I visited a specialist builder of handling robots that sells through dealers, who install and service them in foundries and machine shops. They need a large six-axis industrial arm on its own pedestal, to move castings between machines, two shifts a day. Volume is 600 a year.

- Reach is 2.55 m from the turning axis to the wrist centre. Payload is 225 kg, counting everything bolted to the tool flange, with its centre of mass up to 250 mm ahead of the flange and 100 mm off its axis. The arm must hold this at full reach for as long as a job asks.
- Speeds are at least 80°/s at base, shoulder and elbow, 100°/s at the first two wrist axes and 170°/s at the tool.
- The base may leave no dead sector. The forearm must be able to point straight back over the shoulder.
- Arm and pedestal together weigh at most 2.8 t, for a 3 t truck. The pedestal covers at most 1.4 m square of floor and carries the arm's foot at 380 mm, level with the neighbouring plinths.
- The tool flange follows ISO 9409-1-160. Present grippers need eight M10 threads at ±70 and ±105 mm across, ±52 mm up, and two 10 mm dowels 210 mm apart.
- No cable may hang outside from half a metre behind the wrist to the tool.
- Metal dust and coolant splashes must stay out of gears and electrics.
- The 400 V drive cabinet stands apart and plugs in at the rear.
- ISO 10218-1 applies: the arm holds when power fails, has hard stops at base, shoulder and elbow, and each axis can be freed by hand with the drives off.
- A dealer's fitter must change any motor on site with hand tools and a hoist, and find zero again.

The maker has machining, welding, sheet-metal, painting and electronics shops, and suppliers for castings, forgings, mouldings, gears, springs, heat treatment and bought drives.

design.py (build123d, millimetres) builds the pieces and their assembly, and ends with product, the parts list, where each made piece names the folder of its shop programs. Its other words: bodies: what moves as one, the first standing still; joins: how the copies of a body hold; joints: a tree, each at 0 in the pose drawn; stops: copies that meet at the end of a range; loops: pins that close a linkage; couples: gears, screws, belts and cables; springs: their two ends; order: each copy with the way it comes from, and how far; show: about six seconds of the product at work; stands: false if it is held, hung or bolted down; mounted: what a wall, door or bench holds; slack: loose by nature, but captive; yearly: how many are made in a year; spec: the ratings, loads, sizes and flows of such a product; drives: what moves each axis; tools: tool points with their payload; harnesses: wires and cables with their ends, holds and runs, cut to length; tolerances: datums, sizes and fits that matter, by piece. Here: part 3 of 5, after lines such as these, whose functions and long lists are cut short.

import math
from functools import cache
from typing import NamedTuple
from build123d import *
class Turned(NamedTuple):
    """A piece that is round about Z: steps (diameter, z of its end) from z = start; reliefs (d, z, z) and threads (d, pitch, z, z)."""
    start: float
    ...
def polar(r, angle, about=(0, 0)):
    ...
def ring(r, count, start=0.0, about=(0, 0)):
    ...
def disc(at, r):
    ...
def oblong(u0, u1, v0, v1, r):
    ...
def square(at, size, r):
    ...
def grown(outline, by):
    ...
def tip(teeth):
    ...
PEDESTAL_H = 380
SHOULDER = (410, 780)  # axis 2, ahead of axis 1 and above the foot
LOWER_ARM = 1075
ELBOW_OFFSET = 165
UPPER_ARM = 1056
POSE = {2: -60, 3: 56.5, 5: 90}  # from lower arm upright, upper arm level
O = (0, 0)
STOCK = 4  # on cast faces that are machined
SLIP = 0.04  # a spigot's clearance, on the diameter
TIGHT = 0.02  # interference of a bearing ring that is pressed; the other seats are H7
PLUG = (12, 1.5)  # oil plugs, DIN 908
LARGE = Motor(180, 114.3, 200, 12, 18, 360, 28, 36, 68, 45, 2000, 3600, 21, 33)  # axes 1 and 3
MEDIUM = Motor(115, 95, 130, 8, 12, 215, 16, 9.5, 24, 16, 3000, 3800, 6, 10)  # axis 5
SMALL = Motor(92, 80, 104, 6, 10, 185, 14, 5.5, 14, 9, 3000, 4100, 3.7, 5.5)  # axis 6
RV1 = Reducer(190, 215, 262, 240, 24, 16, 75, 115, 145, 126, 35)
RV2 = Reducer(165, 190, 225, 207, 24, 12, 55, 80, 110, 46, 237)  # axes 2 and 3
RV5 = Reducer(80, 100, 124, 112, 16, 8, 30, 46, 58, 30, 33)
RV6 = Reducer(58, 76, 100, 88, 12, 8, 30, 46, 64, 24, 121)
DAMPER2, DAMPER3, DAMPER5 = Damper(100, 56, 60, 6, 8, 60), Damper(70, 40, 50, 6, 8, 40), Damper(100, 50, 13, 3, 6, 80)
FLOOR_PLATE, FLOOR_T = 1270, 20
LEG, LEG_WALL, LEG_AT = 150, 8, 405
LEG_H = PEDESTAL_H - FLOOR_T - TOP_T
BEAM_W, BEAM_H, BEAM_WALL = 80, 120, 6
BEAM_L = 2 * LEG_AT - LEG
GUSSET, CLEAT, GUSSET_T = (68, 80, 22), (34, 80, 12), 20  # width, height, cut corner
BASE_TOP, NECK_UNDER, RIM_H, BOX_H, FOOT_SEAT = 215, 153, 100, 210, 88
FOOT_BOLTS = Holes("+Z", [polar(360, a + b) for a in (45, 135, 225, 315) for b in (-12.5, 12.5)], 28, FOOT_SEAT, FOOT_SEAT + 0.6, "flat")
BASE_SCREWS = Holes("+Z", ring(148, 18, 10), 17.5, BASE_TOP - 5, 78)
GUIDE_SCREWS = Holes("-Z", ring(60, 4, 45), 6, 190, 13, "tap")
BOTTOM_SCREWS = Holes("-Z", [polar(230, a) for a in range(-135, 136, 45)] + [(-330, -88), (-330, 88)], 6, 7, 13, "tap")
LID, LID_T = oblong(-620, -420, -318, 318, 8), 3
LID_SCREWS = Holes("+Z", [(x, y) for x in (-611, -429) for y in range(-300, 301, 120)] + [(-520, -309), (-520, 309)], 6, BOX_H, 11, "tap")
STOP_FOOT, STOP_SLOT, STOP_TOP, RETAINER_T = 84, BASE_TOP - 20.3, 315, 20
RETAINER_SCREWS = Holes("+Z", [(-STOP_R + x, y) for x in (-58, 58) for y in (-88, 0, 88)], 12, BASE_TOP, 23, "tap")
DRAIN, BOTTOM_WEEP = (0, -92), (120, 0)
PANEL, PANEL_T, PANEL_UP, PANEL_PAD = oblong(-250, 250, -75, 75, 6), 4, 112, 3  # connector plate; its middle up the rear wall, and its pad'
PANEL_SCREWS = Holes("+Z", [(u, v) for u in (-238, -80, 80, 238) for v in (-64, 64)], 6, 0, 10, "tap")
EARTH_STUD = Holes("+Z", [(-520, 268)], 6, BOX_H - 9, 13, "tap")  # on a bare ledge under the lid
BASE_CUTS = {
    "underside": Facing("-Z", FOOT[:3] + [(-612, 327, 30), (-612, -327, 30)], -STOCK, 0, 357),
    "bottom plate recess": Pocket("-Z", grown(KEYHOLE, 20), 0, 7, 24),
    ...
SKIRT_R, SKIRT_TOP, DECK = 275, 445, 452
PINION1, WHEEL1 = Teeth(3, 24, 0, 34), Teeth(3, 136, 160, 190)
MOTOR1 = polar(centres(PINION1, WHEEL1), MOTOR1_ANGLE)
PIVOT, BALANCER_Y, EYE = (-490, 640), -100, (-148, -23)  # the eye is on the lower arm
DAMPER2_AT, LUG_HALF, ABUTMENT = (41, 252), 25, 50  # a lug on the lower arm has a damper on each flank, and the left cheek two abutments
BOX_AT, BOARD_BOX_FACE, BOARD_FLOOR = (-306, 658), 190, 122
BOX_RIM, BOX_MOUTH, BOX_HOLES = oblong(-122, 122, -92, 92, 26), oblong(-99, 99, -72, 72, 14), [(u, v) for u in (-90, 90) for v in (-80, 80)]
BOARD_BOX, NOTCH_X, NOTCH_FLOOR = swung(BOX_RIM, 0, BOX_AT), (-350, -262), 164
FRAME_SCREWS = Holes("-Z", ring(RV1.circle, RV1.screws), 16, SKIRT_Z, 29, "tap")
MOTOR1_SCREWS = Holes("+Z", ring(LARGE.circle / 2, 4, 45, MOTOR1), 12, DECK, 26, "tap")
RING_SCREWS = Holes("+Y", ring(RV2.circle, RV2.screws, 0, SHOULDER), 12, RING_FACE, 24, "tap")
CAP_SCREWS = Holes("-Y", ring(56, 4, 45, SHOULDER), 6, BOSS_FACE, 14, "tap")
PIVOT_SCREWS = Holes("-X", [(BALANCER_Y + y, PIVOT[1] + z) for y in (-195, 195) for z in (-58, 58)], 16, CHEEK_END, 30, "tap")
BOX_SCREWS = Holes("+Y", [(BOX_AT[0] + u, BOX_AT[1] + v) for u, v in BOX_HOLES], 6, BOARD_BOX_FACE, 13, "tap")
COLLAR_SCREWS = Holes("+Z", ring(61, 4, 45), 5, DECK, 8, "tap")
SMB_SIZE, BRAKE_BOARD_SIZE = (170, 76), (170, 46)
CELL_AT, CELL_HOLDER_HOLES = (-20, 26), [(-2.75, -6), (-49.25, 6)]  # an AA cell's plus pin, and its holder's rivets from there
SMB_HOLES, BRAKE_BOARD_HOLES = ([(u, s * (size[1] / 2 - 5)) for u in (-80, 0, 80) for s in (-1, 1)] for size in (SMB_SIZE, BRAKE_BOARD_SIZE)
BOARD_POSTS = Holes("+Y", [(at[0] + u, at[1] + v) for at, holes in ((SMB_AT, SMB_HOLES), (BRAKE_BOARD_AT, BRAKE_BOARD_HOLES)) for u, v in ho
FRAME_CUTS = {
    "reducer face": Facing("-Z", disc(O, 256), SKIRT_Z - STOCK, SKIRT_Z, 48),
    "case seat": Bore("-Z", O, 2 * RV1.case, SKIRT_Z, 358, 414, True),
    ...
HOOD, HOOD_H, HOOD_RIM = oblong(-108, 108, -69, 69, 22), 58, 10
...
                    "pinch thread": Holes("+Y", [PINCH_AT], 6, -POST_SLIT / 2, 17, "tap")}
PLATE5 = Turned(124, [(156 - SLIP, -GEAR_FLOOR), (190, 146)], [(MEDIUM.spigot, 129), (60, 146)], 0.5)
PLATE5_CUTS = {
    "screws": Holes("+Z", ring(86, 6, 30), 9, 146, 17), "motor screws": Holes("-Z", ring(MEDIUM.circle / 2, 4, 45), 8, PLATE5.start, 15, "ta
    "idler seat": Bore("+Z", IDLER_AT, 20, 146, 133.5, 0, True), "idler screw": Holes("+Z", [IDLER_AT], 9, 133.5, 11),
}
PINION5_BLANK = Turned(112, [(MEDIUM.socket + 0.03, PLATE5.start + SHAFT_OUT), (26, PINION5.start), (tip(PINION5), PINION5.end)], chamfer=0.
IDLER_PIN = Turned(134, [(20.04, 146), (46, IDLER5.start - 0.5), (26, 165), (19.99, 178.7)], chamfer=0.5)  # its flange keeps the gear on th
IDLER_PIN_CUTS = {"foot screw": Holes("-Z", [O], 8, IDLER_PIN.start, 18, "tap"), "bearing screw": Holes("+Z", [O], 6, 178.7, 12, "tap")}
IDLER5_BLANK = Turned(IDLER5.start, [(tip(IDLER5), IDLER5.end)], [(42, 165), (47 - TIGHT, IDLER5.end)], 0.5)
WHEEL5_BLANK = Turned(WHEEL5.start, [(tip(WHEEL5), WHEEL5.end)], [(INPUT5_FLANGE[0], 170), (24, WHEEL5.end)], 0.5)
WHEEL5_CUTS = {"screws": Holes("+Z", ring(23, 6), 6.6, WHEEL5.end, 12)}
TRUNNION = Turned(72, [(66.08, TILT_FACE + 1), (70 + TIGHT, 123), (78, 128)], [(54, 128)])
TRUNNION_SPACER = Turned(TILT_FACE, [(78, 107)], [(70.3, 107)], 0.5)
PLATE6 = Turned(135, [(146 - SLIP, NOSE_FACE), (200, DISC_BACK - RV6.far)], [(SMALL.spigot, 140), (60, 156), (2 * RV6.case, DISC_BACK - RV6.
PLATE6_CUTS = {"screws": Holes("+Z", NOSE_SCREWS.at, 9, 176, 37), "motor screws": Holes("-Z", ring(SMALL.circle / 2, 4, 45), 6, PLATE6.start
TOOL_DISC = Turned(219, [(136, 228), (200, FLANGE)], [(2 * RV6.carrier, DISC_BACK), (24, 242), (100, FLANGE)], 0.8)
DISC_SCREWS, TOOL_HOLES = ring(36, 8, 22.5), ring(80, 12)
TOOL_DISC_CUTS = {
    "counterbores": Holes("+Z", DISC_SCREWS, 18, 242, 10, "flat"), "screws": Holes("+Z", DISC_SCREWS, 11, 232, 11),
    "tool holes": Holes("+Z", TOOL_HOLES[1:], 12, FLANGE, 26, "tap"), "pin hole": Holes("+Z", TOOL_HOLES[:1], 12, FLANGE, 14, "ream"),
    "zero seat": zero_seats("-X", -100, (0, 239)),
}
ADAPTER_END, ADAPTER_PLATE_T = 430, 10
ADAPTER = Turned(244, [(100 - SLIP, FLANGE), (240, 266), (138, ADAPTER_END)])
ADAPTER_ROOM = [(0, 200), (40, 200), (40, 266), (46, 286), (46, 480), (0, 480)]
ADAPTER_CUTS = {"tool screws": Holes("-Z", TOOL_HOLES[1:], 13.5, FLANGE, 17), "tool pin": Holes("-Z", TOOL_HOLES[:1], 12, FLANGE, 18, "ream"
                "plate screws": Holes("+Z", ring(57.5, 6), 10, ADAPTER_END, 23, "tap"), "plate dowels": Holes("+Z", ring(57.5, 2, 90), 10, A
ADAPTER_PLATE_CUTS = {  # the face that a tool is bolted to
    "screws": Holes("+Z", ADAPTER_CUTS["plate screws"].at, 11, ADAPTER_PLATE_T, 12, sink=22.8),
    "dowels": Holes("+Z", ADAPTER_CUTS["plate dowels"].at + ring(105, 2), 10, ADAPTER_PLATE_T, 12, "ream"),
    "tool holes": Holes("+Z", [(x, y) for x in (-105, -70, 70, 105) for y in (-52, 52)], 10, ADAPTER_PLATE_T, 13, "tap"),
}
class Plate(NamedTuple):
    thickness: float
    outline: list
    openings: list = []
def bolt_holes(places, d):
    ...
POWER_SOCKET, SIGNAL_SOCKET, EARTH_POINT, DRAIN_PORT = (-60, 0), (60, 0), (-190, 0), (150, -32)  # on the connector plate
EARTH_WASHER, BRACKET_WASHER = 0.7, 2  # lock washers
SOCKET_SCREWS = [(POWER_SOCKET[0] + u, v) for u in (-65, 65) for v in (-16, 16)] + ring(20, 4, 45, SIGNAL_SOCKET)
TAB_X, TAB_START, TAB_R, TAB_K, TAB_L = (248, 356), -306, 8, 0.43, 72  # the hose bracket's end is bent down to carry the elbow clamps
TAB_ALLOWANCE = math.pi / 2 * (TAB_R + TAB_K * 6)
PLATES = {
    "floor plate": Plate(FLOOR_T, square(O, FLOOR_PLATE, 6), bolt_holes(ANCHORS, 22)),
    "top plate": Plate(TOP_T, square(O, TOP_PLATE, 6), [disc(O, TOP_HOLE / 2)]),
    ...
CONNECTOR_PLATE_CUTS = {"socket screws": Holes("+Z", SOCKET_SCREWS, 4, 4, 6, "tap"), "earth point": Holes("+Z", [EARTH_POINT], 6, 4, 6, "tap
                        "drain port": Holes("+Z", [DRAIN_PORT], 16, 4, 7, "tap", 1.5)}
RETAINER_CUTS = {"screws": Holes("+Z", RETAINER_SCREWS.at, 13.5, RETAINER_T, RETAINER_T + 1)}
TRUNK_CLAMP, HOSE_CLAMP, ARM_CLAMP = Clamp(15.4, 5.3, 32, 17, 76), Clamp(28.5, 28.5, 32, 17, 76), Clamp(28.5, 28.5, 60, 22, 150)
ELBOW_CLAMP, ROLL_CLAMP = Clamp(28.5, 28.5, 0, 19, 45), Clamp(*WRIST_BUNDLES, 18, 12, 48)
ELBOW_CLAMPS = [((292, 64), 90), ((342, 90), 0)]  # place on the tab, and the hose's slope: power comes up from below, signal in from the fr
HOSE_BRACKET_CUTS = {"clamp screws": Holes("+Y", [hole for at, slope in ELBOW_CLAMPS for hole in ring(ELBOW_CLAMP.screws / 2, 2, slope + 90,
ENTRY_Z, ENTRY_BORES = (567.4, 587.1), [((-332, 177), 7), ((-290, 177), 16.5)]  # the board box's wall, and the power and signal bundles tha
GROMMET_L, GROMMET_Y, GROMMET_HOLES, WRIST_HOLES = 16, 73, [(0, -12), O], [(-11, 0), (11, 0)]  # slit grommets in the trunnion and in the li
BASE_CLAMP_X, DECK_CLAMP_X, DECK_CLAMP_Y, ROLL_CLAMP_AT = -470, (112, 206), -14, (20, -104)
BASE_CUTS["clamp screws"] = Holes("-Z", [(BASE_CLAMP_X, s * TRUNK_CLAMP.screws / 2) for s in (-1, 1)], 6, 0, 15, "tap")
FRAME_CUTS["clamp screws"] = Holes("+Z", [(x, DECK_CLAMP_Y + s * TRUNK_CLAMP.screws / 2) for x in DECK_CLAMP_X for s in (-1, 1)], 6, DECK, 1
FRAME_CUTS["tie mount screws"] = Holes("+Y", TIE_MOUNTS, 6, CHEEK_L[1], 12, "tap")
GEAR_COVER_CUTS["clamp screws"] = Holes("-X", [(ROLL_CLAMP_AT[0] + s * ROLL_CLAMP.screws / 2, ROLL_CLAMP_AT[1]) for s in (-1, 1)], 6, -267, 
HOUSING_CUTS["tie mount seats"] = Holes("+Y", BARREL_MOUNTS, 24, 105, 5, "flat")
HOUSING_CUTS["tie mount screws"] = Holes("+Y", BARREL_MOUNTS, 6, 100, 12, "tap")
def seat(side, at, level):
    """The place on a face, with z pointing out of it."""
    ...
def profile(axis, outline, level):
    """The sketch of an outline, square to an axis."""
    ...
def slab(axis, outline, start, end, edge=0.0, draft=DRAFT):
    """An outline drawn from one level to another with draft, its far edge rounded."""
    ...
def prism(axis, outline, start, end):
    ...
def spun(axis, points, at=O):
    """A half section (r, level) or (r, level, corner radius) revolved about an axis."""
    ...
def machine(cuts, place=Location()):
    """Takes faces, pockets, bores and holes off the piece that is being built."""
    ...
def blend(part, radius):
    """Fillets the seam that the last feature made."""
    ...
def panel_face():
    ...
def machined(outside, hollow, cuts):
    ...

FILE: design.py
@cache
def wrist_cover_casting():
    with BuildPart() as cover:
        add(slab("Y", GEAR_CHEEK, -FORK_FACE + STOCK, -170, 10, 3))
        add(spun("Y", [(0, -165), (182, -165), (176, -176, 20), (128, -194, 30), (0, -194)]))
        add(slab("Y", [(0, 0, 132), (-246, 0, 100)], -165, -200, 14, 8))
        add(spun("Y", [(90, -201), (93, -197), (97, -197), (100, -201)]), mode=Mode.SUBTRACT)
    with BuildPart() as hollow:
        add(slab("Y", grown(GEAR_CHEEK, -26), -FORK_FACE + STOCK + 1, -162, 3, 3))
        add(spun("Y", [(0, -155), (166, -155), (164, -171), (128, -186), (0, -186)]))
        add(slab("Y", [(0, 0, 122), (-246, 0, 82)], -155, -190, 6, 8))
    return cover.part, hollow.part


def make_wrist_gear_cover():
    return machined(*wrist_cover_casting(), WRIST_COVER_CUTS)


def cable_cover_casting():
    return slab("Y", CABLE_CHEEK, FORK_FACE - STOCK, CABLE_COVER_TOP, 18, 3), slab("Y", grown(CABLE_CHEEK, -25), FORK_FACE - STOCK - 1, CABLE_COVER_TOP - 8, 8, 3)


def make_wrist_cable_cover():
    return machined(*cable_cover_casting(), CABLE_COVER_CUTS)


@cache
def board_cover_casting():
    with BuildPart() as cover:
        add(slab("Z", grown(BOX_RIM, -1), -STOCK, HOOD_RIM + 1, 2, 2))
        add(slab("Z", HOOD, 4, HOOD_H, 12, 3))
        blend(cover, 3)
    return cover.part, slab("Z", grown(HOOD, -7), -STOCK - 1, HOOD_H - 8, 6, 3)


def make_board_cover():
    return machined(*board_cover_casting(), BOARD_COVER_CUTS)


def shell_flange(start, end):
    """The balancer's rear flange, flattened to pass between the pivot housings."""
    with BuildPart() as flange:
        add(slab("Z", disc(O, 190), start, end, 6))
        add(slab("Z", oblong(-210, 210, -SHELL_FLAT, SHELL_FLAT, 8), start, end), mode=Mode.INTERSECT)
    return flange.part


@cache
def shell_outside():
    with BuildPart() as shell:
        add(spun("Z", [(0, -60), (SHELL_R, -60), (SHELL_R, 560, 22), (92, 566), (90, SHELL_FRONT + STOCK), (0, SHELL_FRONT + STOCK)]))
        add(shell_flange(SHELL_REAR - STOCK, -10))
        for s in (-1, 1):
            add(spun("Y", [(0, s * 150), (48, s * 150), (46, s * (SHELL_FLAT + 5)), (30, s * (SHELL_FLAT + 5)), (29, s * (STUB_END + STOCK)), (0, s * (STUB_END + STOCK))]))
        add(slab("X", disc((0, LIFT_EYE_AT), 26), -155, -194, draft=4))
        blend(shell, 8)
    return shell.part


def shell_room():
    """The front wall has a socket for the outer spring and a spigot for the inner one."""
    return spun("Z", [(0, -130), (SHELL_BORE, -130), (SHELL_BORE, SPRING_SEAT - 45), (148, SPRING_SEAT - 20), (148, SPRING_SEAT, 3), (73, SPRING_SEAT), (71, SPRING_SEAT - 14, 3),
                      (45, SPRING_SEAT - 14), (45, 640), (0, 640)])


def make_balancer_shell():
    with BuildPart() as shell:
        add(shell_outside())
        add(shell_room(), mode=Mode.SUBTRACT)
        machine(SHELL_CUTS)
    return shell.part


@cache
def end_cover_casting():
    with BuildPart() as cover:
        add(shell_flange(SHELL_REAR + STOCK, SHELL_REAR - 17))
        add(spun("Z", [(0, -80), (135, -80), (88, -124, 25), (0, -128)]))
        blend(cover, 8)
    return cover.part, spun("Z", [(0, -60), (138, -60), (82, -113, 18), (0, -116)])


def make_balancer_cover():
    return machined(*end_cover_casting(), END_COVER_CUTS)


def motor_flange_casting():
    return (spun("Z", [(0, -STOCK), (226, -STOCK), (225, 18, 4), (206, 19, 4), (203, 48, 10), (131, 48, 5), (128, MOTOR2_FACE + STOCK), (0, MOTOR2_FACE + STOCK)]),
            spun("Z", [(0, -10), (186, -10), (184, 33, 4), (53, 33), (51, 80), (0, 80)]))


def make_motor_flange():
    return machined(*motor_flange_casting(), MOTOR_FLANGE_CUTS)


@cache
def tilt_outside():
    with BuildPart() as tilt:
        add(spun("Y", [(0, -TILT_FACE - STOCK), (86, -TILT_FACE - STOCK), (89, 0), (86, TILT_FACE + STOCK), (0, TILT_FACE + STOCK)]))
        add(spun("X", [(0, 0), (80, 0), (80, 92, 10), (99, 110, 8), (99, NOSE_FACE + STOCK), (0, NOSE_FACE + STOCK)]))
        blend(tilt, 8)
    return tilt.part


@cache
def tilt_room():
    with BuildPart() as room:
        add(spun("X", [(0, 0), (67, 0), (67, 200), (0, 200)]))
        add(spun("Y", [(0, -73), (72, -73, 8), (75, 0), (72, 74, 8), (28, 74), (26, 150), (0, 150)]))
    return room.part


def make_tilt_body():
    with BuildPart() as tilt:
        add(tilt_outside())
        add(tilt_room(), mode=Mode.SUBTRACT)
        machine(TILT_CUTS)
    return tilt.part


def pivot_casting():
    return slab("Z", PIVOT_OUTLINE, -3, PIVOT_W + 3)


def make_pivot_housing():
    with BuildPart() as housing:
        add(pivot_casting())
        machine(PIVOT_CUTS)
    return housing.part


# ================================================================ Turned pieces and gears
def contour(start, steps, chamfer, inside=False):
    """The points (r, z) along a row of steps, with their outer corners chamfered."""
    sign, points = -1 if inside else 1, []
    for k, (d, end) in enumerate(steps):
        r, z = d / 2, steps[k - 1][1] if k else start
        before, after = (not 0 <= n < len(steps) or sign * (d - steps[n][0]) > 2 * chamfer + 1 for n in (k - 1, k + 1))
        points += [(r - sign * chamfer, z), (r, z + chamfer)] if before else [(r, z)]
        points += [(r, end - chamfer), (r - sign * chamfer, end)] if after else [(r, end)]
    return points


def outer_contour(sizes):
    points, (first, last), slope = contour(sizes.start, sizes.outside, sizes.chamfer), sizes.leads, math.tan(math.radians(20))
    if first:
        points[:2] = [(points[1][0] - first * slope, points[0][1]), (points[1][0], points[0][1] + first)]
    if last:
        points[-2:] = [(points[-2][0], points[-1][1] - last), (points[-2][0] - last * slope, points[-1][1])]
    return points


def toothed(teeth):
    """The room round a spur gear with involute flanks, 20 degrees, a tooth on +x."""
    m, count = teeth.module, teeth.count
    pitch, root, top = m * count / 2, m * (count / 2 - 1.25), m * (count / 2 + 1.1)
    base = pitch * math.cos(math.radians(20))
    involute = lambda r: math.tan(a := math.acos(min(base / r, 1))) - a
    half = lambda r: math.degrees((math.pi / 2 - teeth.thin) * m / (2 * pitch) + involute(pitch) - involute(r))
    low = max(base, root)
    with BuildSketch(Plane.XY.offset(teeth.start)) as gaps:
        Circle(top + m)
        with BuildLine():
            for a in (360 * k / count for k in range(count)):
                for s in (-1, 1):
                    ThreePointArc(*(polar(r, a + s * half(r)) for r in (low, 0.55 * low + 0.45 * top, top)))
                Line(polar(top, a - half(top)), polar(top, a + half(top)))
                ends = (a + half(low), a + 360 / count - half(low))
                Polyline([polar(low, ends[0]), *(polar(root, e) for e in ends if low > root), polar(low, ends[1])])
        make_face(mode=Mode.SUBTRACT)
    return gaps.sketch


def turned(sizes, cuts={}, teeth=None):
    end = sizes.outside[-1][1]
    bore = contour(sizes.start, sizes.inside, sizes.chamfer, True) or [(0, sizes.start), (0, end)]
    with BuildPart() as piece:
        with BuildSketch(Plane.XZ):
            Polygon(*outer_contour(sizes), *bore[::-1], align=None)
            for d, z0, z1 in sizes.reliefs:
                Polygon((d / 2, z0), (d / 2 + 4, z0), (d / 2 + 4, z1), (d / 2, z1), align=None, mode=Mode.SUBTRACT)
        revolve(axis=Axis.Z)
        if teeth:
            extrude(toothed(teeth), teeth.end - teeth.start, dir=(0, 0, 1), mode=Mode.SUBTRACT)
        machine(cuts)
    return piece.part


def make_guide_sleeve():
    return turned(GUIDE_SLEEVE)


def make_stop_pin():
    return revolved([(0, STOP_SLOT), *STOP_PIN, (0, STOP_TOP)])


def make_guide_collar():
    with BuildPart() as collar:
        add(spun("Z", [*outer_contour(GUIDE_COLLAR), *COLLAR_BORE[::-1]]))
        machine(COLLAR_CUTS)
    return collar.part


def make_eccentric_cup():
    return turned(CUP, CUP_CUTS)


def make_cable_guide():
    with BuildPart() as guide:
        add(spun("Z", [*outer_contour(CABLE_GUIDE), *GUIDE_BORE[::-1]]))
        machine(CABLE_GUIDE_CUTS)
    return guide.part


def make_turret_pinion():
    return turned(PINION1_BLANK, teeth=PINION1)


def make_shoulder_shaft():
    return turned(SHOULDER_SHAFT)


def make_bearing_cap():
    return turned(BEARING_CAP, BEARING_CAP_CUTS)


def make_piston():
    return turned(PISTON, PISTON_CUTS)


def make_rod_guide():
    return turned(ROD_GUIDE, ROD_GUIDE_CUTS)


def make_eye_pin():
    return turned(EYE_PIN, EYE_PIN_CUTS)


def make_eye_spacer():
    return turned(EYE_SPACERS[0])


def make_wide_eye_spacer():
    return turned(EYE_SPACERS[1])

def make_roll_shaft():
    return turned(ROLL_SHAFT, ROLL_SHAFT_CUTS)  # pressed into the cast tube, since the two are longer than the lathe


def make_third_pinion_shaft():
    return turned(SHAFT_A_BLANK, teeth=PINION4A)


def make_second_wheel():
    return turned(WHEEL4A_BLANK, teeth=WHEEL4A)


def make_second_pinion_shaft():
    return turned(SHAFT_B_BLANK, teeth=PINION4B)


def make_first_wheel():
    return turned(WHEEL4B_BLANK, teeth=WHEEL4B)


def make_roll_pinion():
    return turned(PINION4_BLANK, teeth=PINION4)


def make_bend_motor_plate():
    return turned(PLATE5, PLATE5_CUTS)


def make_bend_pinion():
    return turned(PINION5_BLANK, teeth=PINION5)


def make_idler_pin():
    return turned(IDLER_PIN, IDLER_PIN_CUTS)


def make_idler_gear():
    return turned(IDLER5_BLANK, teeth=IDLER5)


def make_bend_wheel():
    return turned(WHEEL5_BLANK, WHEEL5_CUTS, WHEEL5)


def make_trunnion():
    return turned(TRUNNION)


def make_trunnion_spacer():
    return turned(TRUNNION_SPACER)


def make_turn_motor_plate():
    return turned(PLATE6, PLATE6_CUTS)


def make_tool_disc():
    return turned(TOOL_DISC, TOOL_DISC_CUTS)


def make_roll_wheel():
    with BuildPart() as wheel:
        add(turned(WHEEL4_BLANK, WHEEL4_CUTS, WHEEL4))
        with Locations((0, 0, WHEEL4.start)):
            Box(KEYWAY[1], KEYWAY[0], 80, align=(Align.MIN, Align.CENTER, Align.MIN), mode=Mode.SUBTRACT)
    return wheel.part


def make_rod_eye():
    with BuildPart() as eye:
        add(turned(EYE_BLANK))
        Sphere(EYE_R)
        machine(EYE_CUTS)
    return eye.part


def sawn_rod(d, length, cuts):
    with BuildPart() as rod:
        Cylinder(d / 2, length, align=(Align.CENTER, Align.CENTER, Align.MIN))
        machine(cuts)
    return rod.part


def make_piston_rod():
    return sawn_rod(ROD_D, ROD_L, ROD_CUTS)


def make_tool_adapter():
    with BuildPart() as adapter:
        add(turned(ADAPTER, ADAPTER_CUTS))
        add(spun("Z", ADAPTER_ROOM), mode=Mode.SUBTRACT)
    return adapter.part


def eye_reach():
    """From the balancer's pivot to its eye, as posed."""
    return (Pos(SHOULDER[0], 0, SHOULDER[1]) * Rot(0, POSE[2], 0) * Pos(EYE[0], 0, EYE[1])).position - Vector(PIVOT[0], 0, PIVOT[1])


def rod_start():
    return eye_reach().length - EYE_NECK - ROD_L


def fitted_length(name):
    return SPRING_SEAT - rod_start() - SPRINGS[name][4]


def coil(name):
    wire, outside = SPRINGS[name][:2]
    with BuildPart() as spring:
        with BuildSketch():
            Circle(outside / 2)
            Circle(outside / 2 - wire, mode=Mode.SUBTRACT)
        extrude(amount=fitted_length(name))
    return spring.part


def make_outer_spring():
    return coil("Outer spring")


def make_inner_spring():
    return coil("Inner spring")


# ================================================================ Plate, sheet, sections and boards
def flat(sizes, cuts={}):
    with BuildPart() as plate:
        extrude(profile("Z", sizes.outline, 0), sizes.thickness, dir=(0, 0, 1))
        for opening in sizes.openings:
            extrude(profile("Z", opening, 0), sizes.thickness, dir=(0, 0, 1), mode=Mode.SUBTRACT)
        machine(cuts)
    return plate.part


def box_section(width, height, wall, length):
    with BuildPart() as tube:
        with BuildSketch():
            RectangleRounded(width, height, 2 * wall)
            RectangleRounded(width - 2 * wall, height - 2 * wall, wall, mode=Mode.SUBTRACT)
        extrude(amount=length)
    return tube.part


def make_leg():
    return box_section(LEG, LEG, LEG_WALL, LEG_H)


def make_beam():
    return box_section(BEAM_H, BEAM_W, BEAM_WALL, BEAM_L)


def make_floor_plate():
    return flat(PLATES["floor plate"])


def make_top_plate():
    return flat(PLATES["top plate"], TOP_PLATE_CUTS)


def make_gusset():
    return flat(PLATES["gusset"])


def make_cleat():
    return flat(PLATES["cleat"])


def make_bottom_plate():
    return flat(PLATES["bottom plate"])


def make_rear_cover():
    return flat(PLATES["rear cover"])


def make_connector_plate():
    return flat(PLATES["connector plate"], CONNECTOR_PLATE_CUTS)


def make_stop_pin_retainer():
    return flat(PLATES["stop pin retainer"], RETAINER_CUTS)


def make_board_cover_gasket():
    return flat(PLATES["board cover gasket"])


def make_rear_cover_gasket():
    return flat(PLATES["rear cover gasket"])


def make_connector_plate_gasket():
    return flat(PLATES["connector plate gasket"])


def make_wrist_diaphragm():
    return flat(PLATES["wrist diaphragm"])


def make_wrist_cover_gasket():
    return flat(PLATES["wrist cover gasket"])


def tiered(tiers):
    with BuildPart() as block:
        for outline, height in tiers:
            extrude(profile("Z", outline, 0), height, dir=(0, 0, 1))
    return block.part


def make_roll_stop():
    return tiered(ROLL_STOP)


def make_buffer_shoe():
    return tiered(BUFFER_SHOE)


def make_buffer_keeper():
    return flat(PLATES["buffer keeper"])


def make_holder_post():
    return flat(PLATES["holder post"], HOLDER_POST_CUTS)


def make_cable_liner():
    return sleeve(LINER_BORE, LINER_D, 0, LINER_Z[1] - LINER_Z[0])


def make_wrist_bracket():
    leg, wall, length = WRIST_BRACKET
    with BuildPart() as bracket:
        with BuildSketch():
            Polygon((0, 0), (leg, 0), (leg, wall), (wall, wall), (wall, leg), (0, leg), align=None)
        extrude(amount=length)
        machine(WRIST_BRACKET_CUTS)
    return bracket.part


def make_preload_shim():
    return flat(PLATES["preload shim"])


def make_hose_bracket():
    blank, fold = Pos(0, 0, TOP_PAD) * flat(PLATES["hose bracket"]), Axis((0, TAB_START, TOP_PAD - TAB_R), (1, 0, 0))
    with BuildPart() as bracket:
        add(blank.split(Plane.ZX.offset(TAB_START)))
        revolve(bracket.faces().sort_by(Axis.Y)[0], fold, 90)
        add(blank.split(Plane.ZX.offset(TAB_START - TAB_ALLOWANCE), Keep.BOTTOM).translate((0, TAB_ALLOWANCE, 0)).rotate(fold, 90))
        machine(HOSE_BRACKET_CUTS)
    return bracket.part


def make_holder_cap():
    return flat(PLATES["holder cap"])


def make_adapter_plate():
    return flat(PLATES["adapter plate"], ADAPTER_PLATE_CUTS)


def bare_board(size, holes, rivets=()):
    return flat(Plate(1.6, oblong(-size[0] / 2, size[0] / 2, -size[1] / 2, size[1] / 2, 2), bolt_holes(holes, 3.2) + bolt_holes(rivets, 2.6)))


def make_measurement_board():
    return bare_board(SMB_SIZE, SMB_HOLES, [(CELL_AT[0] + u, CELL_AT[1] + v) for u, v in CELL_HOLDER_HOLES])


def make_brake_release_board():
    return bare_board(BRAKE_BOARD_SIZE, BRAKE_BOARD_HOLES)


# ================================================================ Bought parts
CAP_HEADS = {3: (5.5, 2.5), 4: (7, 3), 6: (10, 5), 8: (13, 6), 10: (16, 8), 12: (18, 10), 16: (24, 14)}  # head, key


def hexagon(across, start, end):
    with BuildPart() as part:
        with BuildSketch(Plane.XY.offset(start)):
            RegularPolygon(across / 2, 6, major_radius=False)
        extrude(amount=end - start)
    return part.part


def sleeve(bore, outside, start, end):
    with BuildPart() as part:
        add(spun("Z", [(bore / 2, start), (outside / 2, start), (outside / 2, end), (bore / 2, end)]))
    return part.part


def revolved(points, *openings):
    with BuildPart() as part:
        add(spun("Z", points))
        if openings:
            add(openings, mode=Mode.SUBTRACT)
    return part.part


def rods(places, d, start, end):
    return [Pos(*at) * sleeve(0, d, start, end) for at in places]


@cache
def make_screw(standard, d, length):
    shank = [(0, -length), (d / 2 - 0.5, -length), (d / 2, 0.5 - length), (d / 2, 0)]
    if standard == "ISO4017":
        with BuildPart() as bolt:
            add([revolved([*shank, (0, 0)]), hexagon(1.5 * d, 0, 15)])
        return bolt.part
    if standard == "ISO7380":
        return revolved([*shank, (5.25, 0), (5.25, 0.5), (4.75, 1.3), (2.5, 3.3), (0, 3.3)], hexagon(4, 1, 4))
    if standard == "ISO10642":
        return revolved([*shank[:3], (d / 2, -0.62 * d), (1.12 * d, 0), (0, 0)], hexagon(0.6 * d, -0.44 * d, 1))
    head, key = CAP_HEADS[d]
    return revolved([*shank, (head / 2, 0), (head / 2, 0.9 * d), (head / 2 - 0.09 * d, d), (0, d)], hexagon(key, 0.45 * d, d + 1))


def make_bearing(bore, outside, width):
    """Inner and outer ring; the rolling elements are drawn as a ridge on the inner one."""
    r0, r3 = bore / 2, outside / 2
    r1, r2 = r0 + 0.32 * (r3 - r0), r0 + 0.62 * (r3 - r0)
    track = lambda gap: [(r1 + gap, 0), (r1 + gap, 0.25 * width - gap), (r2 + gap, 0.35 * width - gap), (r2 + gap, 0.65 * width + gap), (r1 + gap, 0.75 * width + gap), (r1 + gap, width)]
    return (revolved([(r0, 0.6), (r0 + 0.6, 0), *track(0), (r0 + 0.6, width), (r0, width - 0.6)]),
            revolved([(r3 - 0.6, 0), (r3, 0.6), (r3, width - 0.6), (r3 - 0.6, width), *track(0.05)[::-1]]))


def make_roller_bearing(bore, outside, width, track, rib, lip):
    """Type NJ, which comes apart: an inner ring with one rib, at z = 0, and an outer ring whose rollers are drawn as a ridge."""
    r0, r3, side, gap = bore / 2, outside / 2, 0.2 * width, 0.05
    return (revolved([(r0, 0.6), (r0 + 0.6, 0), (rib / 2, 0), (rib / 2, side), (track / 2, side), (track / 2, width - 2), (track / 2 - 0.7, width), (r0 + 0.6, width), (r0, width - 0.6)]),
            revolved([(r3 - 0.6, 0), (r3, 0.6), (r3, width - 0.6), (r3 - 0.6, width), (lip / 2, width), (lip / 2, width - side),
                      (track / 2 + gap, width - side), (track / 2 + gap, side + gap), (lip / 2, side + gap), (lip / 2, 0)]))


def make_lip_seal(shaft, outside, width):
    r, big = shaft / 2, outside / 2
    return revolved([(r + 2, 0), (big, 0), (big, width), (big - 2.5, width), (big - 2.5, 2.5), (r + 4, 2.5), (r + 3, 0.8 * width), (r, 0.8 * width), (r, 0.65 * width)])


def make_lock_nut(d, outside, width):
    return revolved([(d / 2, 0), (outside / 2 - 5, 0), (outside / 2, 3), (outside / 2, width), (d / 2, width)],
                    *(Rot(0, 0, a) * Pos(outside / 2, 0) * prism("Z", square(O, 8, 0.5), -1, width + 1) for a in (45, 135, 225, 315)))


def make_oil_plug():
    return revolved([(0, -10), (6, -10), (6, 0), (8.5, 0), (8.5, 3), (0, 3)], hexagon(6, -4, 4))


def make_filter_plug():
    """It goes into a weep hole from below; its lip is not drawn."""
    return revolved([(0, -9), (3.5, -9), (4, -8), (4, 0), (7, 0), (7, 2.5), (0, 2.5)])


def make_damper(size):
    with BuildPart() as damper:
        add(slab("Z", oblong(-size.length / 2, size.length / 2, -size.width / 2, size.width / 2, 5), 0, size.height, 3, 0))
        add(rods(ring(size.apart / 2, 2), size.screw + 1, 0, size.back) + rods(ring(size.apart / 2, 2), size.screw + 6, size.back, size.height), mode=Mode.SUBTRACT)
    return damper.part


def make_roll_damper():
    length, width, depth = ROLL_DAMPER
    return prism("Z", oblong(-length / 2, length / 2, ROLL_DAMPER_AT - width / 2, ROLL_DAMPER_AT + width / 2, 1), 0, depth)


def make_flange_nut():
    with BuildPart() as nut:
        add([hexagon(18, 0, 12), spun("Z", [(0, 0), (13, 0), (13, 1.8), (8, 4), (0, 4)])])
        add(sleeve(0, 12, 0, 12), mode=Mode.SUBTRACT)
    return nut.part


def make_drain_stem():
    with BuildPart() as stem:
        add([sleeve(0, PLUG[0], -10, 0), hexagon(17, 0, 34), sleeve(0, 16, 34, 50)])
        add(sleeve(0, 7, -10, 50), mode=Mode.SUBTRACT)
    return stem.part


def make_drain_port():
    with BuildPart() as port:
        add([sleeve(0, 14, -24, -6), sleeve(0, 16, -6, 0), hexagon(22, 0, 14)])
        add([sleeve(0, 8, -24, 1), sleeve(0, PLUG[0], 1, 14)], mode=Mode.SUBTRACT)
    return port.part


def make_push_button():
    """The button lies sunk in its guard collar."""
    return revolved([(0, -28), (7, -28), (7, -12), (8, -12), (8, 0), (11, 0), (11, 9, 1), (8, 9), (8, 4), (7.5, 4), (7.5, 6, 1), (0, 6)])


def make_cable_entry():
    (left, right), (low, high) = NOTCH_X, ENTRY_Z
    with BuildPart() as entry:  # its slit inserts, which have a hole for each cable, are drawn as one bore a bundle
        add(prism("Y", oblong(left, right, low - 1, high + 1, 0.5), NOTCH_FLOOR, BOARD_BOX_FACE))
        add([prism("Y", oblong(left - 5, right + 5, z, z + 3, 1), NOTCH_FLOOR, BOARD_BOX_FACE) for z in (low - 3, high)])
        add([prism("Z", disc(at, d / 2), low - 4, high + 4) for at, d in ENTRY_BORES], mode=Mode.SUBTRACT)
    return entry.part


def make_grommet(bore, holes, sizes):
    """A slit from the rim to each hole lets it close round cables that have their plugs on; it is drawn shut, at its free size"""
    r = bore / 2 + 0.6
    return revolved([(0, 0), (r - 1, 0), (r, 2), (r, GROMMET_L), (0, GROMMET_L)], *(rods([at], d, 0, GROMMET_L)[0] for at, d in zip(holes, sizes)))


def make_eye_bolt():
    with BuildPart() as bolt:
        add(spun("Z", [(0, -20), (6, -20), (6, 0), (15, 0), (15, 6), (9, 14), (0, 14)]))
        with Locations((0, 0, 35)):
            Torus(22, 5, rotation=(90, 0, 0))
    return bolt.part


def make_dowel(d, length):
    return revolved([(0, 0), (0.4 * d, 0), (d / 2, 0.1 * d), (d / 2, length - 0.1 * d), (0.4 * d, length), (0, length)])


def make_diamond_pin(d, length, shank):
    """Its head bears only along y, so it clocks a piece that a spigot has centred."""
    foot, head = (d + TIGHT) / 2, (d - SLIP / 2) / 2
    with BuildPart() as pin:
        add(spun("Z", [(0, 0), (0.4 * d, 0), (foot, 0.1 * d), (foot, shank), (head, shank), (head, length - 0.1 * d), (0.4 * d, length), (0, length)]))
        with BuildSketch(Plane.XY.offset(shank)):
            Circle(d)
            Polygon((0.4 * d, 0), (0, 0.75 * d), (-0.4 * d, 0), (0, -0.75 * d), align=None, mode=Mode.SUBTRACT)
        extrude(amount=length - shank, mode=Mode.SUBTRACT)
    return pin.part


def make_key():
    return prism("X", grown(KEY, -0.01), 40, 56)


def make_spacer():
    with BuildPart() as spacer:
        add([hexagon(5.5, 0, 8), sleeve(0, 3, -6, 0)])
        add(sleeve(0, 3, 2, 8), mode=Mode.SUBTRACT)
    return spacer.part


def make_clamp(size, screw=6):
    """A twin clamp, or a single one if its bores coincide; the cables run along x, the power bundle on +y."""
    with BuildPart() as clamp:  # its two halves, which close round the harness, are drawn as one
        add(prism("Z", oblong(-size.deep / 2, size.deep / 2, -size.screws / 2 - screw - 1, size.screws / 2 + screw + 1, 3), 0, 2 * size.height))
        for d, y in ((size.power, size.apart / 2), (size.signal, -size.apart / 2)):
            add(prism("X", disc((y, size.height), d / 2), -size.deep, size.deep), mode=Mode.SUBTRACT)
        add(rods([(0, -size.screws / 2), (0, size.screws / 2)], screw + 0.6, 0, 2 * size.height), mode=Mode.SUBTRACT)
    return clamp.part


def make_tie_mount():
    with BuildPart() as mount:
        add([prism("Z", square(O, 16, 2), 0, 6), sleeve(0, 6, -9, 0)])
        add(prism("Y", oblong(-3, 3, 1.5, 4, 0.5), -9, 9), mode=Mode.SUBTRACT)
    return mount.part


def make_power_socket():
    with BuildPart() as socket:  # bulkhead housing, size 24B
        add([prism("Z", oblong(-70, 70, -22, 22, 4), 0, 4), prism("Z", oblong(-56, 56, -18, 18, 4), -14, 28)])
        add([prism("Z", oblong(-53, 53, -15, 15, 2), 16, 28), *rods([(u - POWER_SOCKET[0], v) for u, v in SOCKET_SCREWS[:4]], 4.5, 0, 4)], mode=Mode.SUBTRACT)
    return socket.part


def make_signal_socket():
    with BuildPart() as socket:
        add([prism("Z", square(O, 38, 4), 0, 4), sleeve(0, 24, -14, 24)])
        add([sleeve(0, 19, 12, 24), *rods(ring(20, 4, 45), 4.5, 0, 4)], mode=Mode.SUBTRACT)
    return socket.part


def stubs(sockets, length):
    return [Plane(at, z_dir=out).location * sleeve(0, d, -length, 0) for at, out, d in sockets]


def motor_levels(m):
    """Where stator, brake and resolver begin and end."""
    return [round(f * m.length) for f in (0.14, 0.56, 0.64, 0.78, 0.84, 0.92)]


def make_motor_housing(m, sockets):
    shaft, room, z = 0.8 * m.socket, 0.43 * m.frame, motor_levels(m)
    corner = m.circle / 2 - CAP_HEADS[m.screw][0] / 2 - 1
    with BuildPart() as housing:
        with BuildSketch():
            Rectangle(m.frame, m.frame)
            Circle(m.circle / 2 + 1.25 * m.screw, mode=Mode.INTERSECT)
            with Locations(ring(m.circle / 2, 4, 45)):
                Circle(0.56 * m.screw, mode=Mode.SUBTRACT)
        extrude(amount=m.flange)
        with BuildSketch(Plane.XY.offset(m.flange)):
            Rectangle(m.frame - 4, m.frame - 4)
            Rectangle(2 * corner, 2 * corner, rotation=45, mode=Mode.INTERSECT)
        extrude(amount=z[5] - m.flange)
        add(spun("Z", [(0, z[5]), (m.frame / 2 - 4, z[5]), (m.frame / 2 - 5, m.length, 0.06 * m.frame), (0, m.length)]))
        add(spun("Z", [(0, -4), (m.spigot / 2 - 0.6, -4), (m.spigot / 2 - SLIP / 2, -3.4), (m.spigot / 2 - SLIP / 2, 0), (0, 0)]))
        bearing = shaft + 0.05
        add(spun("Z", [(0, -5), (bearing, -5), (bearing, z[0] - 6), (room, z[0] - 6), (room, z[1] + 6), (bearing, z[1] + 6), (bearing, z[2]), (room, z[2]),
                       (room, z[3]), (0.6 * room, z[3]), (0.6 * room, z[5] + 2), (0, z[5] + 2)]), mode=Mode.SUBTRACT)
        add(sleeve(m.spigot + 2, m.spigot + 7.6, 0, 1.6), mode=Mode.SUBTRACT)  # O-ring groove
        add(stubs(sockets, sockets[0][0][0] - m.frame / 2 + 4 if sockets[0][1][0] else 12))
    return housing.part


def make_o_ring(bore, cord):
    with BuildPart() as o_ring:
        Torus((bore + cord) / 2, cord / 2)
    return o_ring.part


def make_motor_o_ring(m):
    return make_o_ring(int(m.spigot + 3), 2)


def ring_groove(bore, cord):
    """A groove under a face, which squeezes its O-ring by 20% and is 70% full."""
    return sleeve(bore, bore + 2.8 * cord, -0.8 * cord, 0)


def case_ring(rv):
    """The face of a reducer's flange that lies on the casting, and the O-ring in it."""
    return seat("-Z", O, rv.near) if rv is RV5 else seat("+Z", O, rv.far), (2 * rv.case + 10, 3) if rv.case > 150 else (2 * rv.case + 4, 2)


CARRIER_FACE, CARRIER_RINGS = seat("-Z", O, 0), {1: [(112, 3)], 2: [(225, 3), (310, 3)], 5: [(142, 2)]}


def make_stator(m):
    return sleeve(0.5 * m.frame + 1.2, 0.86 * m.frame, *motor_levels(m)[:2])


def make_brake(m):
    return sleeve(1.6 * m.socket + 0.6, 0.86 * m.frame, *motor_levels(m)[2:4])


def make_resolver(m):
    return sleeve(1.6 * m.socket + 0.6, 0.516 * m.frame, *motor_levels(m)[4:])


def make_rotor(m):
    shaft, magnets, z, deep = 0.8 * m.socket, 0.25 * m.frame, motor_levels(m), 1.6 * m.socket - SHAFT_OUT
    return revolved([(0, deep), (m.socket / 2, deep), (m.socket / 2, 0.6 - SHAFT_OUT), (m.socket / 2 + 0.6, -SHAFT_OUT), (shaft, -SHAFT_OUT), (shaft, z[0] - 5.9), (shaft + 4, z[0] - 5.9),
                     (shaft + 4, z[0]), (magnets, z[0]), (magnets, z[1]), (shaft + 4, z[1]), (shaft + 4, z[1] + 5.9), (shaft, z[1] + 5.9), (shaft, z[5]), (0, z[5])])


def pin_ring(rv, gap):
    """Where a reducer's case and carrier part: the two main bearings, and the ring of pins between them."""
    r = rv.carrier - SLIP / 2 + gap
    return [(r, 0.28 * rv.length + gap), (r - 4, 0.28 * rv.length + 4 + gap), (r - 4, 0.72 * rv.length - 4 - gap), (r, 0.72 * rv.length - gap)]


def make_reducer_case(rv, start):
    r, inner = rv.case - SLIP / 2, rv.carrier - SLIP / 2 + 0.1
    face, size = case_ring(rv)
    return revolved([(inner, start), (r - 1, start), (r, start + 1), (r, rv.near), (rv.flange, rv.near), (rv.flange, rv.far), (r, rv.far), (r, rv.length - 1), (r - 1, rv.length),
                     (inner, rv.length), *pin_ring(rv, 0.1)[::-1]], *rods(ring(rv.circle, rv.screws), 1.1 * rv.screw, rv.near, rv.far), face * ring_groove(*size))


def input_bearing(rv, gap):
    """The bend reducer carries its input shaft in a bearing of its own; the others, except that of axis 1, take theirs from the motor."""
    return rods([O] * (rv is RV5), rv.bore + 8 + 2 * gap, 34 - gap, 44 + gap)


def make_carrier(rv, holes, d, tapped=0, grip=0, pilot=0, hollow=False, plugs=(), grooves=()):
    """The output side, with the three crank gears at its far end."""
    r, end, crank = rv.carrier - SLIP / 2, rv.length - 2, 0.26 * (rv.carrier - rv.bore / 2)
    floor = [(rv.bore / 2, 0.5 * rv.length), (52, 0.5 * rv.length), (52, 0)] if hollow else [(rv.bore / 2, 0.5 * rv.length), (0, 0.5 * rv.length)]
    face = [] if hollow else [(0, -5), (pilot / 2 - SLIP / 2, -5), (pilot / 2 - SLIP / 2, 0)] if pilot else [(0, 0)]
    screws = rods(holes, d, 0, tapped) if tapped else rods(holes, 1.1 * d, 0, grip) + rods(holes, CAP_HEADS[d][0] + 2, grip, end)
    cranks = [Pos(*at) * sleeve(2 * crank, 2 * crank + 4, 0.85 * end, end) for at in ring(rv.bore / 2 + crank + 0.5, 3, 90 if holes[0][1] >= 0 else 30)]
    return revolved([*face, (r - 1, 0), (r, 1), *pin_ring(rv, 0), (r, end), (rv.bore / 2, end), *floor], *screws, *cranks, *rods(plugs, PLUG[0], 0, 14), *input_bearing(rv, 0.1),
                    *(CARRIER_FACE * ring_groove(*size) for size in grooves))


def make_input_gear(rv, shoulder, shank, length, holes=()):
    r = rv.bore / 2 - 0.05
    with BuildPart() as gear:
        add(spun("Z", [(0, 0.5 * rv.length + 0.1), (r, 0.5 * rv.length + 0.1), (r, shoulder), (shank / 2, shoulder), (shank / 2, shoulder + length - 1),
                       (shank / 2 - 1, shoulder + length), (0, shoulder + length)]))
        for bearing in input_bearing(rv, 0):
            add(bearing)
        for thread in rods(holes, 6, shoulder, shoulder + length):
            add(thread, mode=Mode.SUBTRACT)
    return gear.part


def make_centre_gear():
    return turned(Turned(0.5 * RV1.length + 0.1, [(RV1.bore - 0.1, WHEEL1.start), (tip(WHEEL1), WHEEL1.end), (118, 196), (110 + TIGHT, 211)], [(103, 211)], 0.5), teeth=WHEEL1)


# ================================================================ Where the links stand in the pose
GROUND = Location()
BASE = Pos(0, 0, PEDESTAL_H)
ARM = BASE * Pos(SHOULDER[0], 0, SHOULDER[1]) * Rot(0, POSE[2], 0)
HOUSING = ARM * Pos(0, 0, LOWER_ARM) * Rot(0, POSE[3], 0) * Pos(0, 0, ELBOW_OFFSET)
TUBE = HOUSING * seat("+X", O, 0)
FORK = HOUSING * Pos(UPPER_ARM, 0, 0)
TILT = FORK * Rot(0, POSE[5], 0)
DISC = TILT * seat("+X", O, 0)
SHELL = BASE * Pos(PIVOT[0], BALANCER_Y, PIVOT[1]) * Rot(0, math.degrees(math.atan2(eye_reach().X, eye_reach().Z)), 0)
ROD = SHELL * Pos(0, 0, rod_start())
ROD_EYE = SHELL * Pos(0, 0, eye_reach().length)
POST = TUBE * Pos(0, 0, HOLDER_AT - POST_T / 2) * Rot(0, 0, 90)
BUFFER = TUBE * seat("-Z", O, BUFFER_FLOOR) * Rot(0, 0, 90)
LINER_MOUTH = TUBE * seat("+Z", O, LINER_Z[1] - GROMMET_L)
PANEL_SEAT = BASE * panel_face()
EARTH_SEATS = [PANEL_SEAT * seat("-Z", EARTH_POINT, 0), BASE * Pos(*EARTH_STUD.at[0], EARTH_STUD.top), BASE * Pos(*LID_SCREWS.at[0], BOX_H + LID_T)]
HOOD_SEAT = BASE * seat("+Y", BOX_AT, BOARD_BOX_FACE)
DRAIN_ENDS = BASE * seat("-Z", DRAIN, BASE_SCREWS.top), PANEL_SEAT * Pos(*DRAIN_PORT, 4)
DIAPHRAGM, GROMMET = FORK * seat("+X", O, DIAPHRAGM_SEAT - DIAPHRAGM_T), TILT * seat("+Y", O, GROMMET_Y)
CUP_SEATS = [HOUSING * seat(side, at, level) * Rot(0, 0, s * angle) for side, level, s in (("+X", CASE_FLOOR, 1), ("-X", CUP_BACK + CUP_L, -1))
             for at, angle in zip(CUPS, (SHAFT_A_ANGLE, SHAFT_B_ANGLE))]
DAMPERS = {2: [ARM * seat(side, DAMPER2_AT, s * LUG_HALF) for side, s in (("+X", 1), ("-X", -1))], 3: [ARM * place * seat(holes.side, DAMPER3_AT, holes.top) for place, holes in DAMPER3_SCREWS],
           5: [FORK * flank * seat("+Z", DAMPER5_AT, DAMPER5_SCREWS.top) * Rot(0, 0, 90) for flank in CROTCH]}
SUPPORT = BASE * seat("-Y", SHOULDER, 0)
MOTOR_FLANGE = BASE * seat("+Y", SHOULDER, HUB_FACE + RV2.far)
PIVOTS = [BASE * seat(side, PIVOT, BALANCER_Y + s * PIVOT_INNER) for side, s in (("-Y", -1), ("+Y", 1))]
MOTORS = {1: BASE * seat("+Z", MOTOR1, DECK), 2: MOTOR_FLANGE * Pos(0, 0, MOTOR2_FACE) * Rot(0, 0, 180), 3: HOUSING * seat("+Y", AXIS3, MOTOR3_FACE),
          4: HOUSING * seat("+X", MOTOR4, CASE_FRONT), 5: FORK * seat("+Y", MOTOR5, -PLATE5.start), 6: TILT * seat("-X", O, PLATE6.start) * Rot(0, 0, -90)}
MAIN_MOTORS = [MOTORS[k] for k in (1, 3)]
CASES = {1: BASE * Pos(0, 0, BASE_SCREWS.top), 2: BASE * seat("+Y", SHOULDER, HUB_FACE), 3: HOUSING * seat("+Y", AXIS3, HEAD_INNER),
         5: FORK * seat("-Y", O, -TILT_FACE), 6: TILT * seat("-X", O, DISC_BACK)}
CLAMPS = {"base": BASE * Pos(BASE_CLAMP_X, 0, 13), "deck": BASE * Pos(DECK_CLAMP_X[0], DECK_CLAMP_Y, DECK), "shoulder": BASE * Pos(DECK_CLAMP_X[1], DECK_CLAMP_Y, DECK),
          "arm": ARM * seat("+Y", (sum(x for x, _ in ARM_PADS) / 2, ARM_PADS[0][1]), ARM_FACE + ARM_WALL) * Rot(0, 0, 90), "roll": HOUSING * seat("-X", ROLL_CLAMP_AT, -267)}
ELBOW_SEATS = [HOUSING * seat("+Y", at, TAB_START - TAB_R) * Rot(0, 0, slope) for at, slope in ELBOW_CLAMPS]
LEGS = [(x, y) for x in (-LEG_AT, LEG_AT) for y in (-LEG_AT, LEG_AT)]


def meshing(turn, driver, follower, direction):
    """How far a gear is turned to mesh with one that is turned so far, and from which it lies in that direction."""
    return direction + 180 + 180 / follower.count + (direction - turn) * driver.count / follower.count


TURN_A = meshing(0, WHEEL4, PINION4A, 90 + SHAFT_A_ANGLE)
TURN_B = meshing(TURN_A, WHEEL4A, PINION4B, 90 + SHAFT_B_ANGLE)

TURN_IDLER = meshing(0, WHEEL5, IDLER5, 180)
COUNTER_A, COUNTER_B = HOUSING * seat("+X", SHAFT_A, 0) * Rot(0, 0, TURN_A), HOUSING * seat("+X", SHAFT_B, 0) * Rot(0, 0, TURN_B)
THIRD_SHAFT_SEATS = [COUNTER_A * seat(side, O, SHAFT_A_BLANK.outside[k][1]) for side, k in (("+Z", -2), ("-Z", 0))]  # the inner rings' ribs lie at the shaft's shoulders
IDLER_SEAT = FORK * seat("-Y", IDLER, 0) * Rot(0, 0, TURN_IDLER)


def over(link, holes, grip=0.0):
    """The places of the screws that go into a hole pattern through so much metal."""
    return [link * seat(holes.side, at, holes.top) * Pos(0, 0, grip) for at in holes.at]


def on(link, side, places, level):
    return [link * seat(side, at, level) for at in places]


def damper_screws(axis, size):
    return [place * Pos(*at, size.back) for place in DAMPERS[axis] for at in ring(size.apart / 2, 2)]


def leg_plates(inward):
    return [Pos(x, y + dy, FLOOR_T) * Rot(0, 0, 180 * ((x > 0) == inward)) * Pos(LEG / 2, GUSSET_T / 2, 0) * Rot(90, 0, 0) for x, y in LEGS for dy in (-45, 45)]


CAP, BUTTON = "ISO4762", "ISO7380"
# name: standard, thread, length, the body that carries them, places
# Cap screws are of class 12.9 and tightened by torque; those without a lock washer get thread lock
SCREWS = {
    "Foot bolt": ("ISO4017", 24, 120, "base", over(BASE, FOOT_BOLTS, 4)),
    "Base screw": (CAP, 16, 90, "base", on(BASE, "-Z", BASE_SCREWS.at, NECK_UNDER)),
    "Cable guide screw": (CAP, 6, 20, "base", over(BASE, GUIDE_SCREWS, 10)),
    "Bottom plate screw": (BUTTON, 6, 12, "base", over(BASE, BOTTOM_SCREWS, 2)),
    "Rear cover screw": (BUTTON, 6, 12, "base", over(BASE, LID_SCREWS, LID_T + EARTH_WASHER)[:1] + over(BASE, LID_SCREWS, LID_T)[1:]),
    "Connector plate screw": (BUTTON, 6, 12, "base", over(PANEL_SEAT, PANEL_SCREWS, PANEL_T)),
    "Earth screw": (BUTTON, 6, 8, "base", on(PANEL_SEAT, "-Z", [EARTH_POINT], -EARTH_WASHER)),
    "Base earth screw": (BUTTON, 6, 12, "base", over(BASE, EARTH_STUD, EARTH_WASHER)),
    "Socket screw": (CAP, 4, 10, "base", on(PANEL_SEAT, "+Z", SOCKET_SCREWS, 8)),
    "Retainer screw": (CAP, 12, 40, "base", over(BASE, RETAINER_SCREWS, RETAINER_T)),
    "Base clamp screw": (CAP, 6, 45, "base", on(BASE, "+Z", BASE_CUTS["clamp screws"].at, 13 + 2 * TRUNK_CLAMP.height)),
    "Frame screw": (CAP, 16, 65, "turret", over(BASE, FRAME_SCREWS, RV1.far - RV1.near)),
    "Motor 1 screw": (CAP, 12, 35, "turret", over(BASE, MOTOR1_SCREWS, LARGE.flange)),
    "Shoulder case screw": (CAP, 12, 60, "turret", over(BASE, RING_SCREWS, 40)),
    "Motor 2 screw": (CAP, 12, 35, "turret", over(MOTOR_FLANGE, MOTOR2_SCREWS, LARGE.flange)),
    "Bearing cap screw": (CAP, 6, 20, "turret", over(BASE, CAP_SCREWS, 8)),
    "Pivot screw": (CAP, 16, 50, "turret", over(BASE, PIVOT_SCREWS, 26)),
    "Board screw": (CAP, 3, 6, "turret", over(BASE, BOARD_POSTS, 9.6)),
    "Board cover screw": (CAP, 6, 20, "turret", over(BASE, BOX_SCREWS, HOOD_RIM)),
    "Collar screw": (BUTTON, 5, 12, "turret", over(BASE, COLLAR_SCREWS, 5)),
    "Deck clamp screw": (CAP, 6, 45, "turret", over(BASE, FRAME_CUTS["clamp screws"], 2 * TRUNK_CLAMP.height)),
    "Balancer cover screw": (CAP, 12, 35, "balancer", over(SHELL, SHELL_SCREWS, 15)),
    "Rod guide screw": (CAP, 10, 30, "balancer", over(SHELL, GLAND_SCREWS, 16)),
    "Piston screw": (CAP, 12, 45, "balancer rod", over(ROD, ROD_CUTS["piston screws"], 20)),
    "Shoulder carrier screw": (CAP, 16, 90, "lower arm", over(ARM, FOOT_SCREWS, 66)),
    "Eye pin screw": (CAP, 16, 180, "lower arm", on(ARM, "-Y", [EYE], -EYE_PIN.outside[-1][1] - 3)),
    "Shoulder damper screw": (CAP, 8, 20, "lower arm", damper_screws(2, DAMPER2)),
    "Elbow damper screw": (CAP, 8, 20, "lower arm", damper_screws(3, DAMPER3)),
    "Elbow carrier screw": (CAP, 12, 45, "lower arm", on(ARM, "-Y", HEAD_SCREWS.at, HEAD_OUTER + 10)),
    "Arm clamp screw": (CAP, 12, 60, "lower arm", on(ARM, "+Y", ARM_PADS, ARM_FACE + ARM_WALL + 2 * ARM_CLAMP.height)),
    "Elbow case screw": (CAP, 12, 45, "arm housing", over(HOUSING, DRUM_SCREWS, RV2.far - RV2.near)),
    "Motor 3 screw": (CAP, 12, 35, "arm housing", over(HOUSING, MOTOR3_SCREWS, LARGE.flange)),
    "Motor 4 screw": (CAP, 8, 25, "arm housing", over(HOUSING, MOTOR4_SCREWS, MEDIUM.flange)),
    "Gear cover screw": (CAP, 8, 25, "arm housing", over(HOUSING, CASE_SCREWS, 12)),
    "Keeper screw": (BUTTON, 6, 12, "arm housing", over(HOUSING, KEEPER_SCREWS, KEEPER_T)),
    "Bracket screw": (CAP, 10, 20, "arm housing", over(HOUSING, BRACKET_SCREWS, 6 + BRACKET_WASHER)),
    "Elbow clamp screw": (CAP, 6, 45, "arm housing", over(HOUSING, HOSE_BRACKET_CUTS["clamp screws"], 2 * ELBOW_CLAMP.height)),
    "Roll clamp screw": (CAP, 6, 35, "arm housing", over(HOUSING, GEAR_COVER_CUTS["clamp screws"], 2 * ROLL_CLAMP.height)),
    "Holder screw": (CAP, 10, 60, "tube", over(TUBE, TUBE_CUTS["holder screw"], 8)),
    "Pinch screw": (CAP, 6, 30, "tube", over(POST, HOLDER_POST_CUTS["pinch hole"])),
    "Wrist bracket screw": (CAP, 8, 20, "tube", over(FORK * WRIST_RIB_TOP, WRIST_RIB_SCREWS, WRIST_BRACKET[1])),
    "Wrist screw": (CAP, 12, 90, "tube", on(TUBE, "-Z", WRIST_SCREWS, TUBE_FLANGE)),
    "Bend case screw": (CAP, 8, 30, "tube", over(FORK, RV5_SCREWS, RV5.far - RV5.near)),
    "Motor plate screw": (CAP, 8, 30, "tube", over(FORK, PLATE5_SCREWS, 16)),
    "Motor 5 screw": (CAP, 8, 25, "tube", on(MOTORS[5], "+Z", ring(MEDIUM.circle / 2, 4, 45), MEDIUM.flange)),
    "Idler screw": (BUTTON, 6, 12, "tube", [IDLER_SEAT * Pos(0, 0, 181)]),
    "Idler pin screw": (CAP, 8, 25, "tube", on(IDLER_SEAT, "-Z", [O], PLATE5.start)),
    "Wrist damper screw": (BUTTON, 6, 12, "tube", damper_screws(5, DAMPER5)),
    "Bend wheel screw": (CAP, 6, 20, "bend input", over(FORK * seat("-Y", O, 0), WHEEL5_CUTS["screws"])),
    "Wrist cover screw": (CAP, 8, 20, "tube", over(FORK, GEAR_COVER_SCREWS, 8)),
    "Cable cover screw": (CAP, 8, 20, "tube", over(FORK, CABLE_COVER_SCREWS, 8)),
    "Bend carrier screw": (CAP, 10, 45, "tilt", over(TILT, TILT_SCREWS, 30)),
    "Turn case screw": (CAP, 8, 65, "tilt", over(TILT, NOSE_SCREWS, DISC_BACK - RV6.near - NOSE_FACE)),
    "Motor 6 screw": (CAP, 6, 20, "tilt", on(MOTORS[6], "+Z", ring(SMALL.circle / 2, 4, 45), SMALL.flange)),
    "Tool disc screw": (CAP, 10, 25, "flange", on(DISC, "+Z", DISC_SCREWS, 232)),
    "Adapter screw": (CAP, 12, 35, "flange", on(DISC, "+Z", TOOL_HOLES[1:], 266)),
    "Adapter plate screw": ("ISO10642", 10, 30, "flange", over(DISC, ADAPTER_CUTS["plate screws"], ADAPTER_PLATE_T)),
}
OIL_PLUGS = [place for link, cuts in ((BASE, FRAME_CUTS), (MOTOR_FLANGE, MOTOR_FLANGE_CUTS), (HOUSING, HOUSING_CUTS), (HOUSING, GEAR_COVER_CUTS), (FORK, WRIST_COVER_CUTS))
             for place in over(link, cuts["oil plugs"])] + [DISC * Pos(0, 0, DISC_BACK), DRAIN_ENDS[1] * Pos(0, 0, 14)]
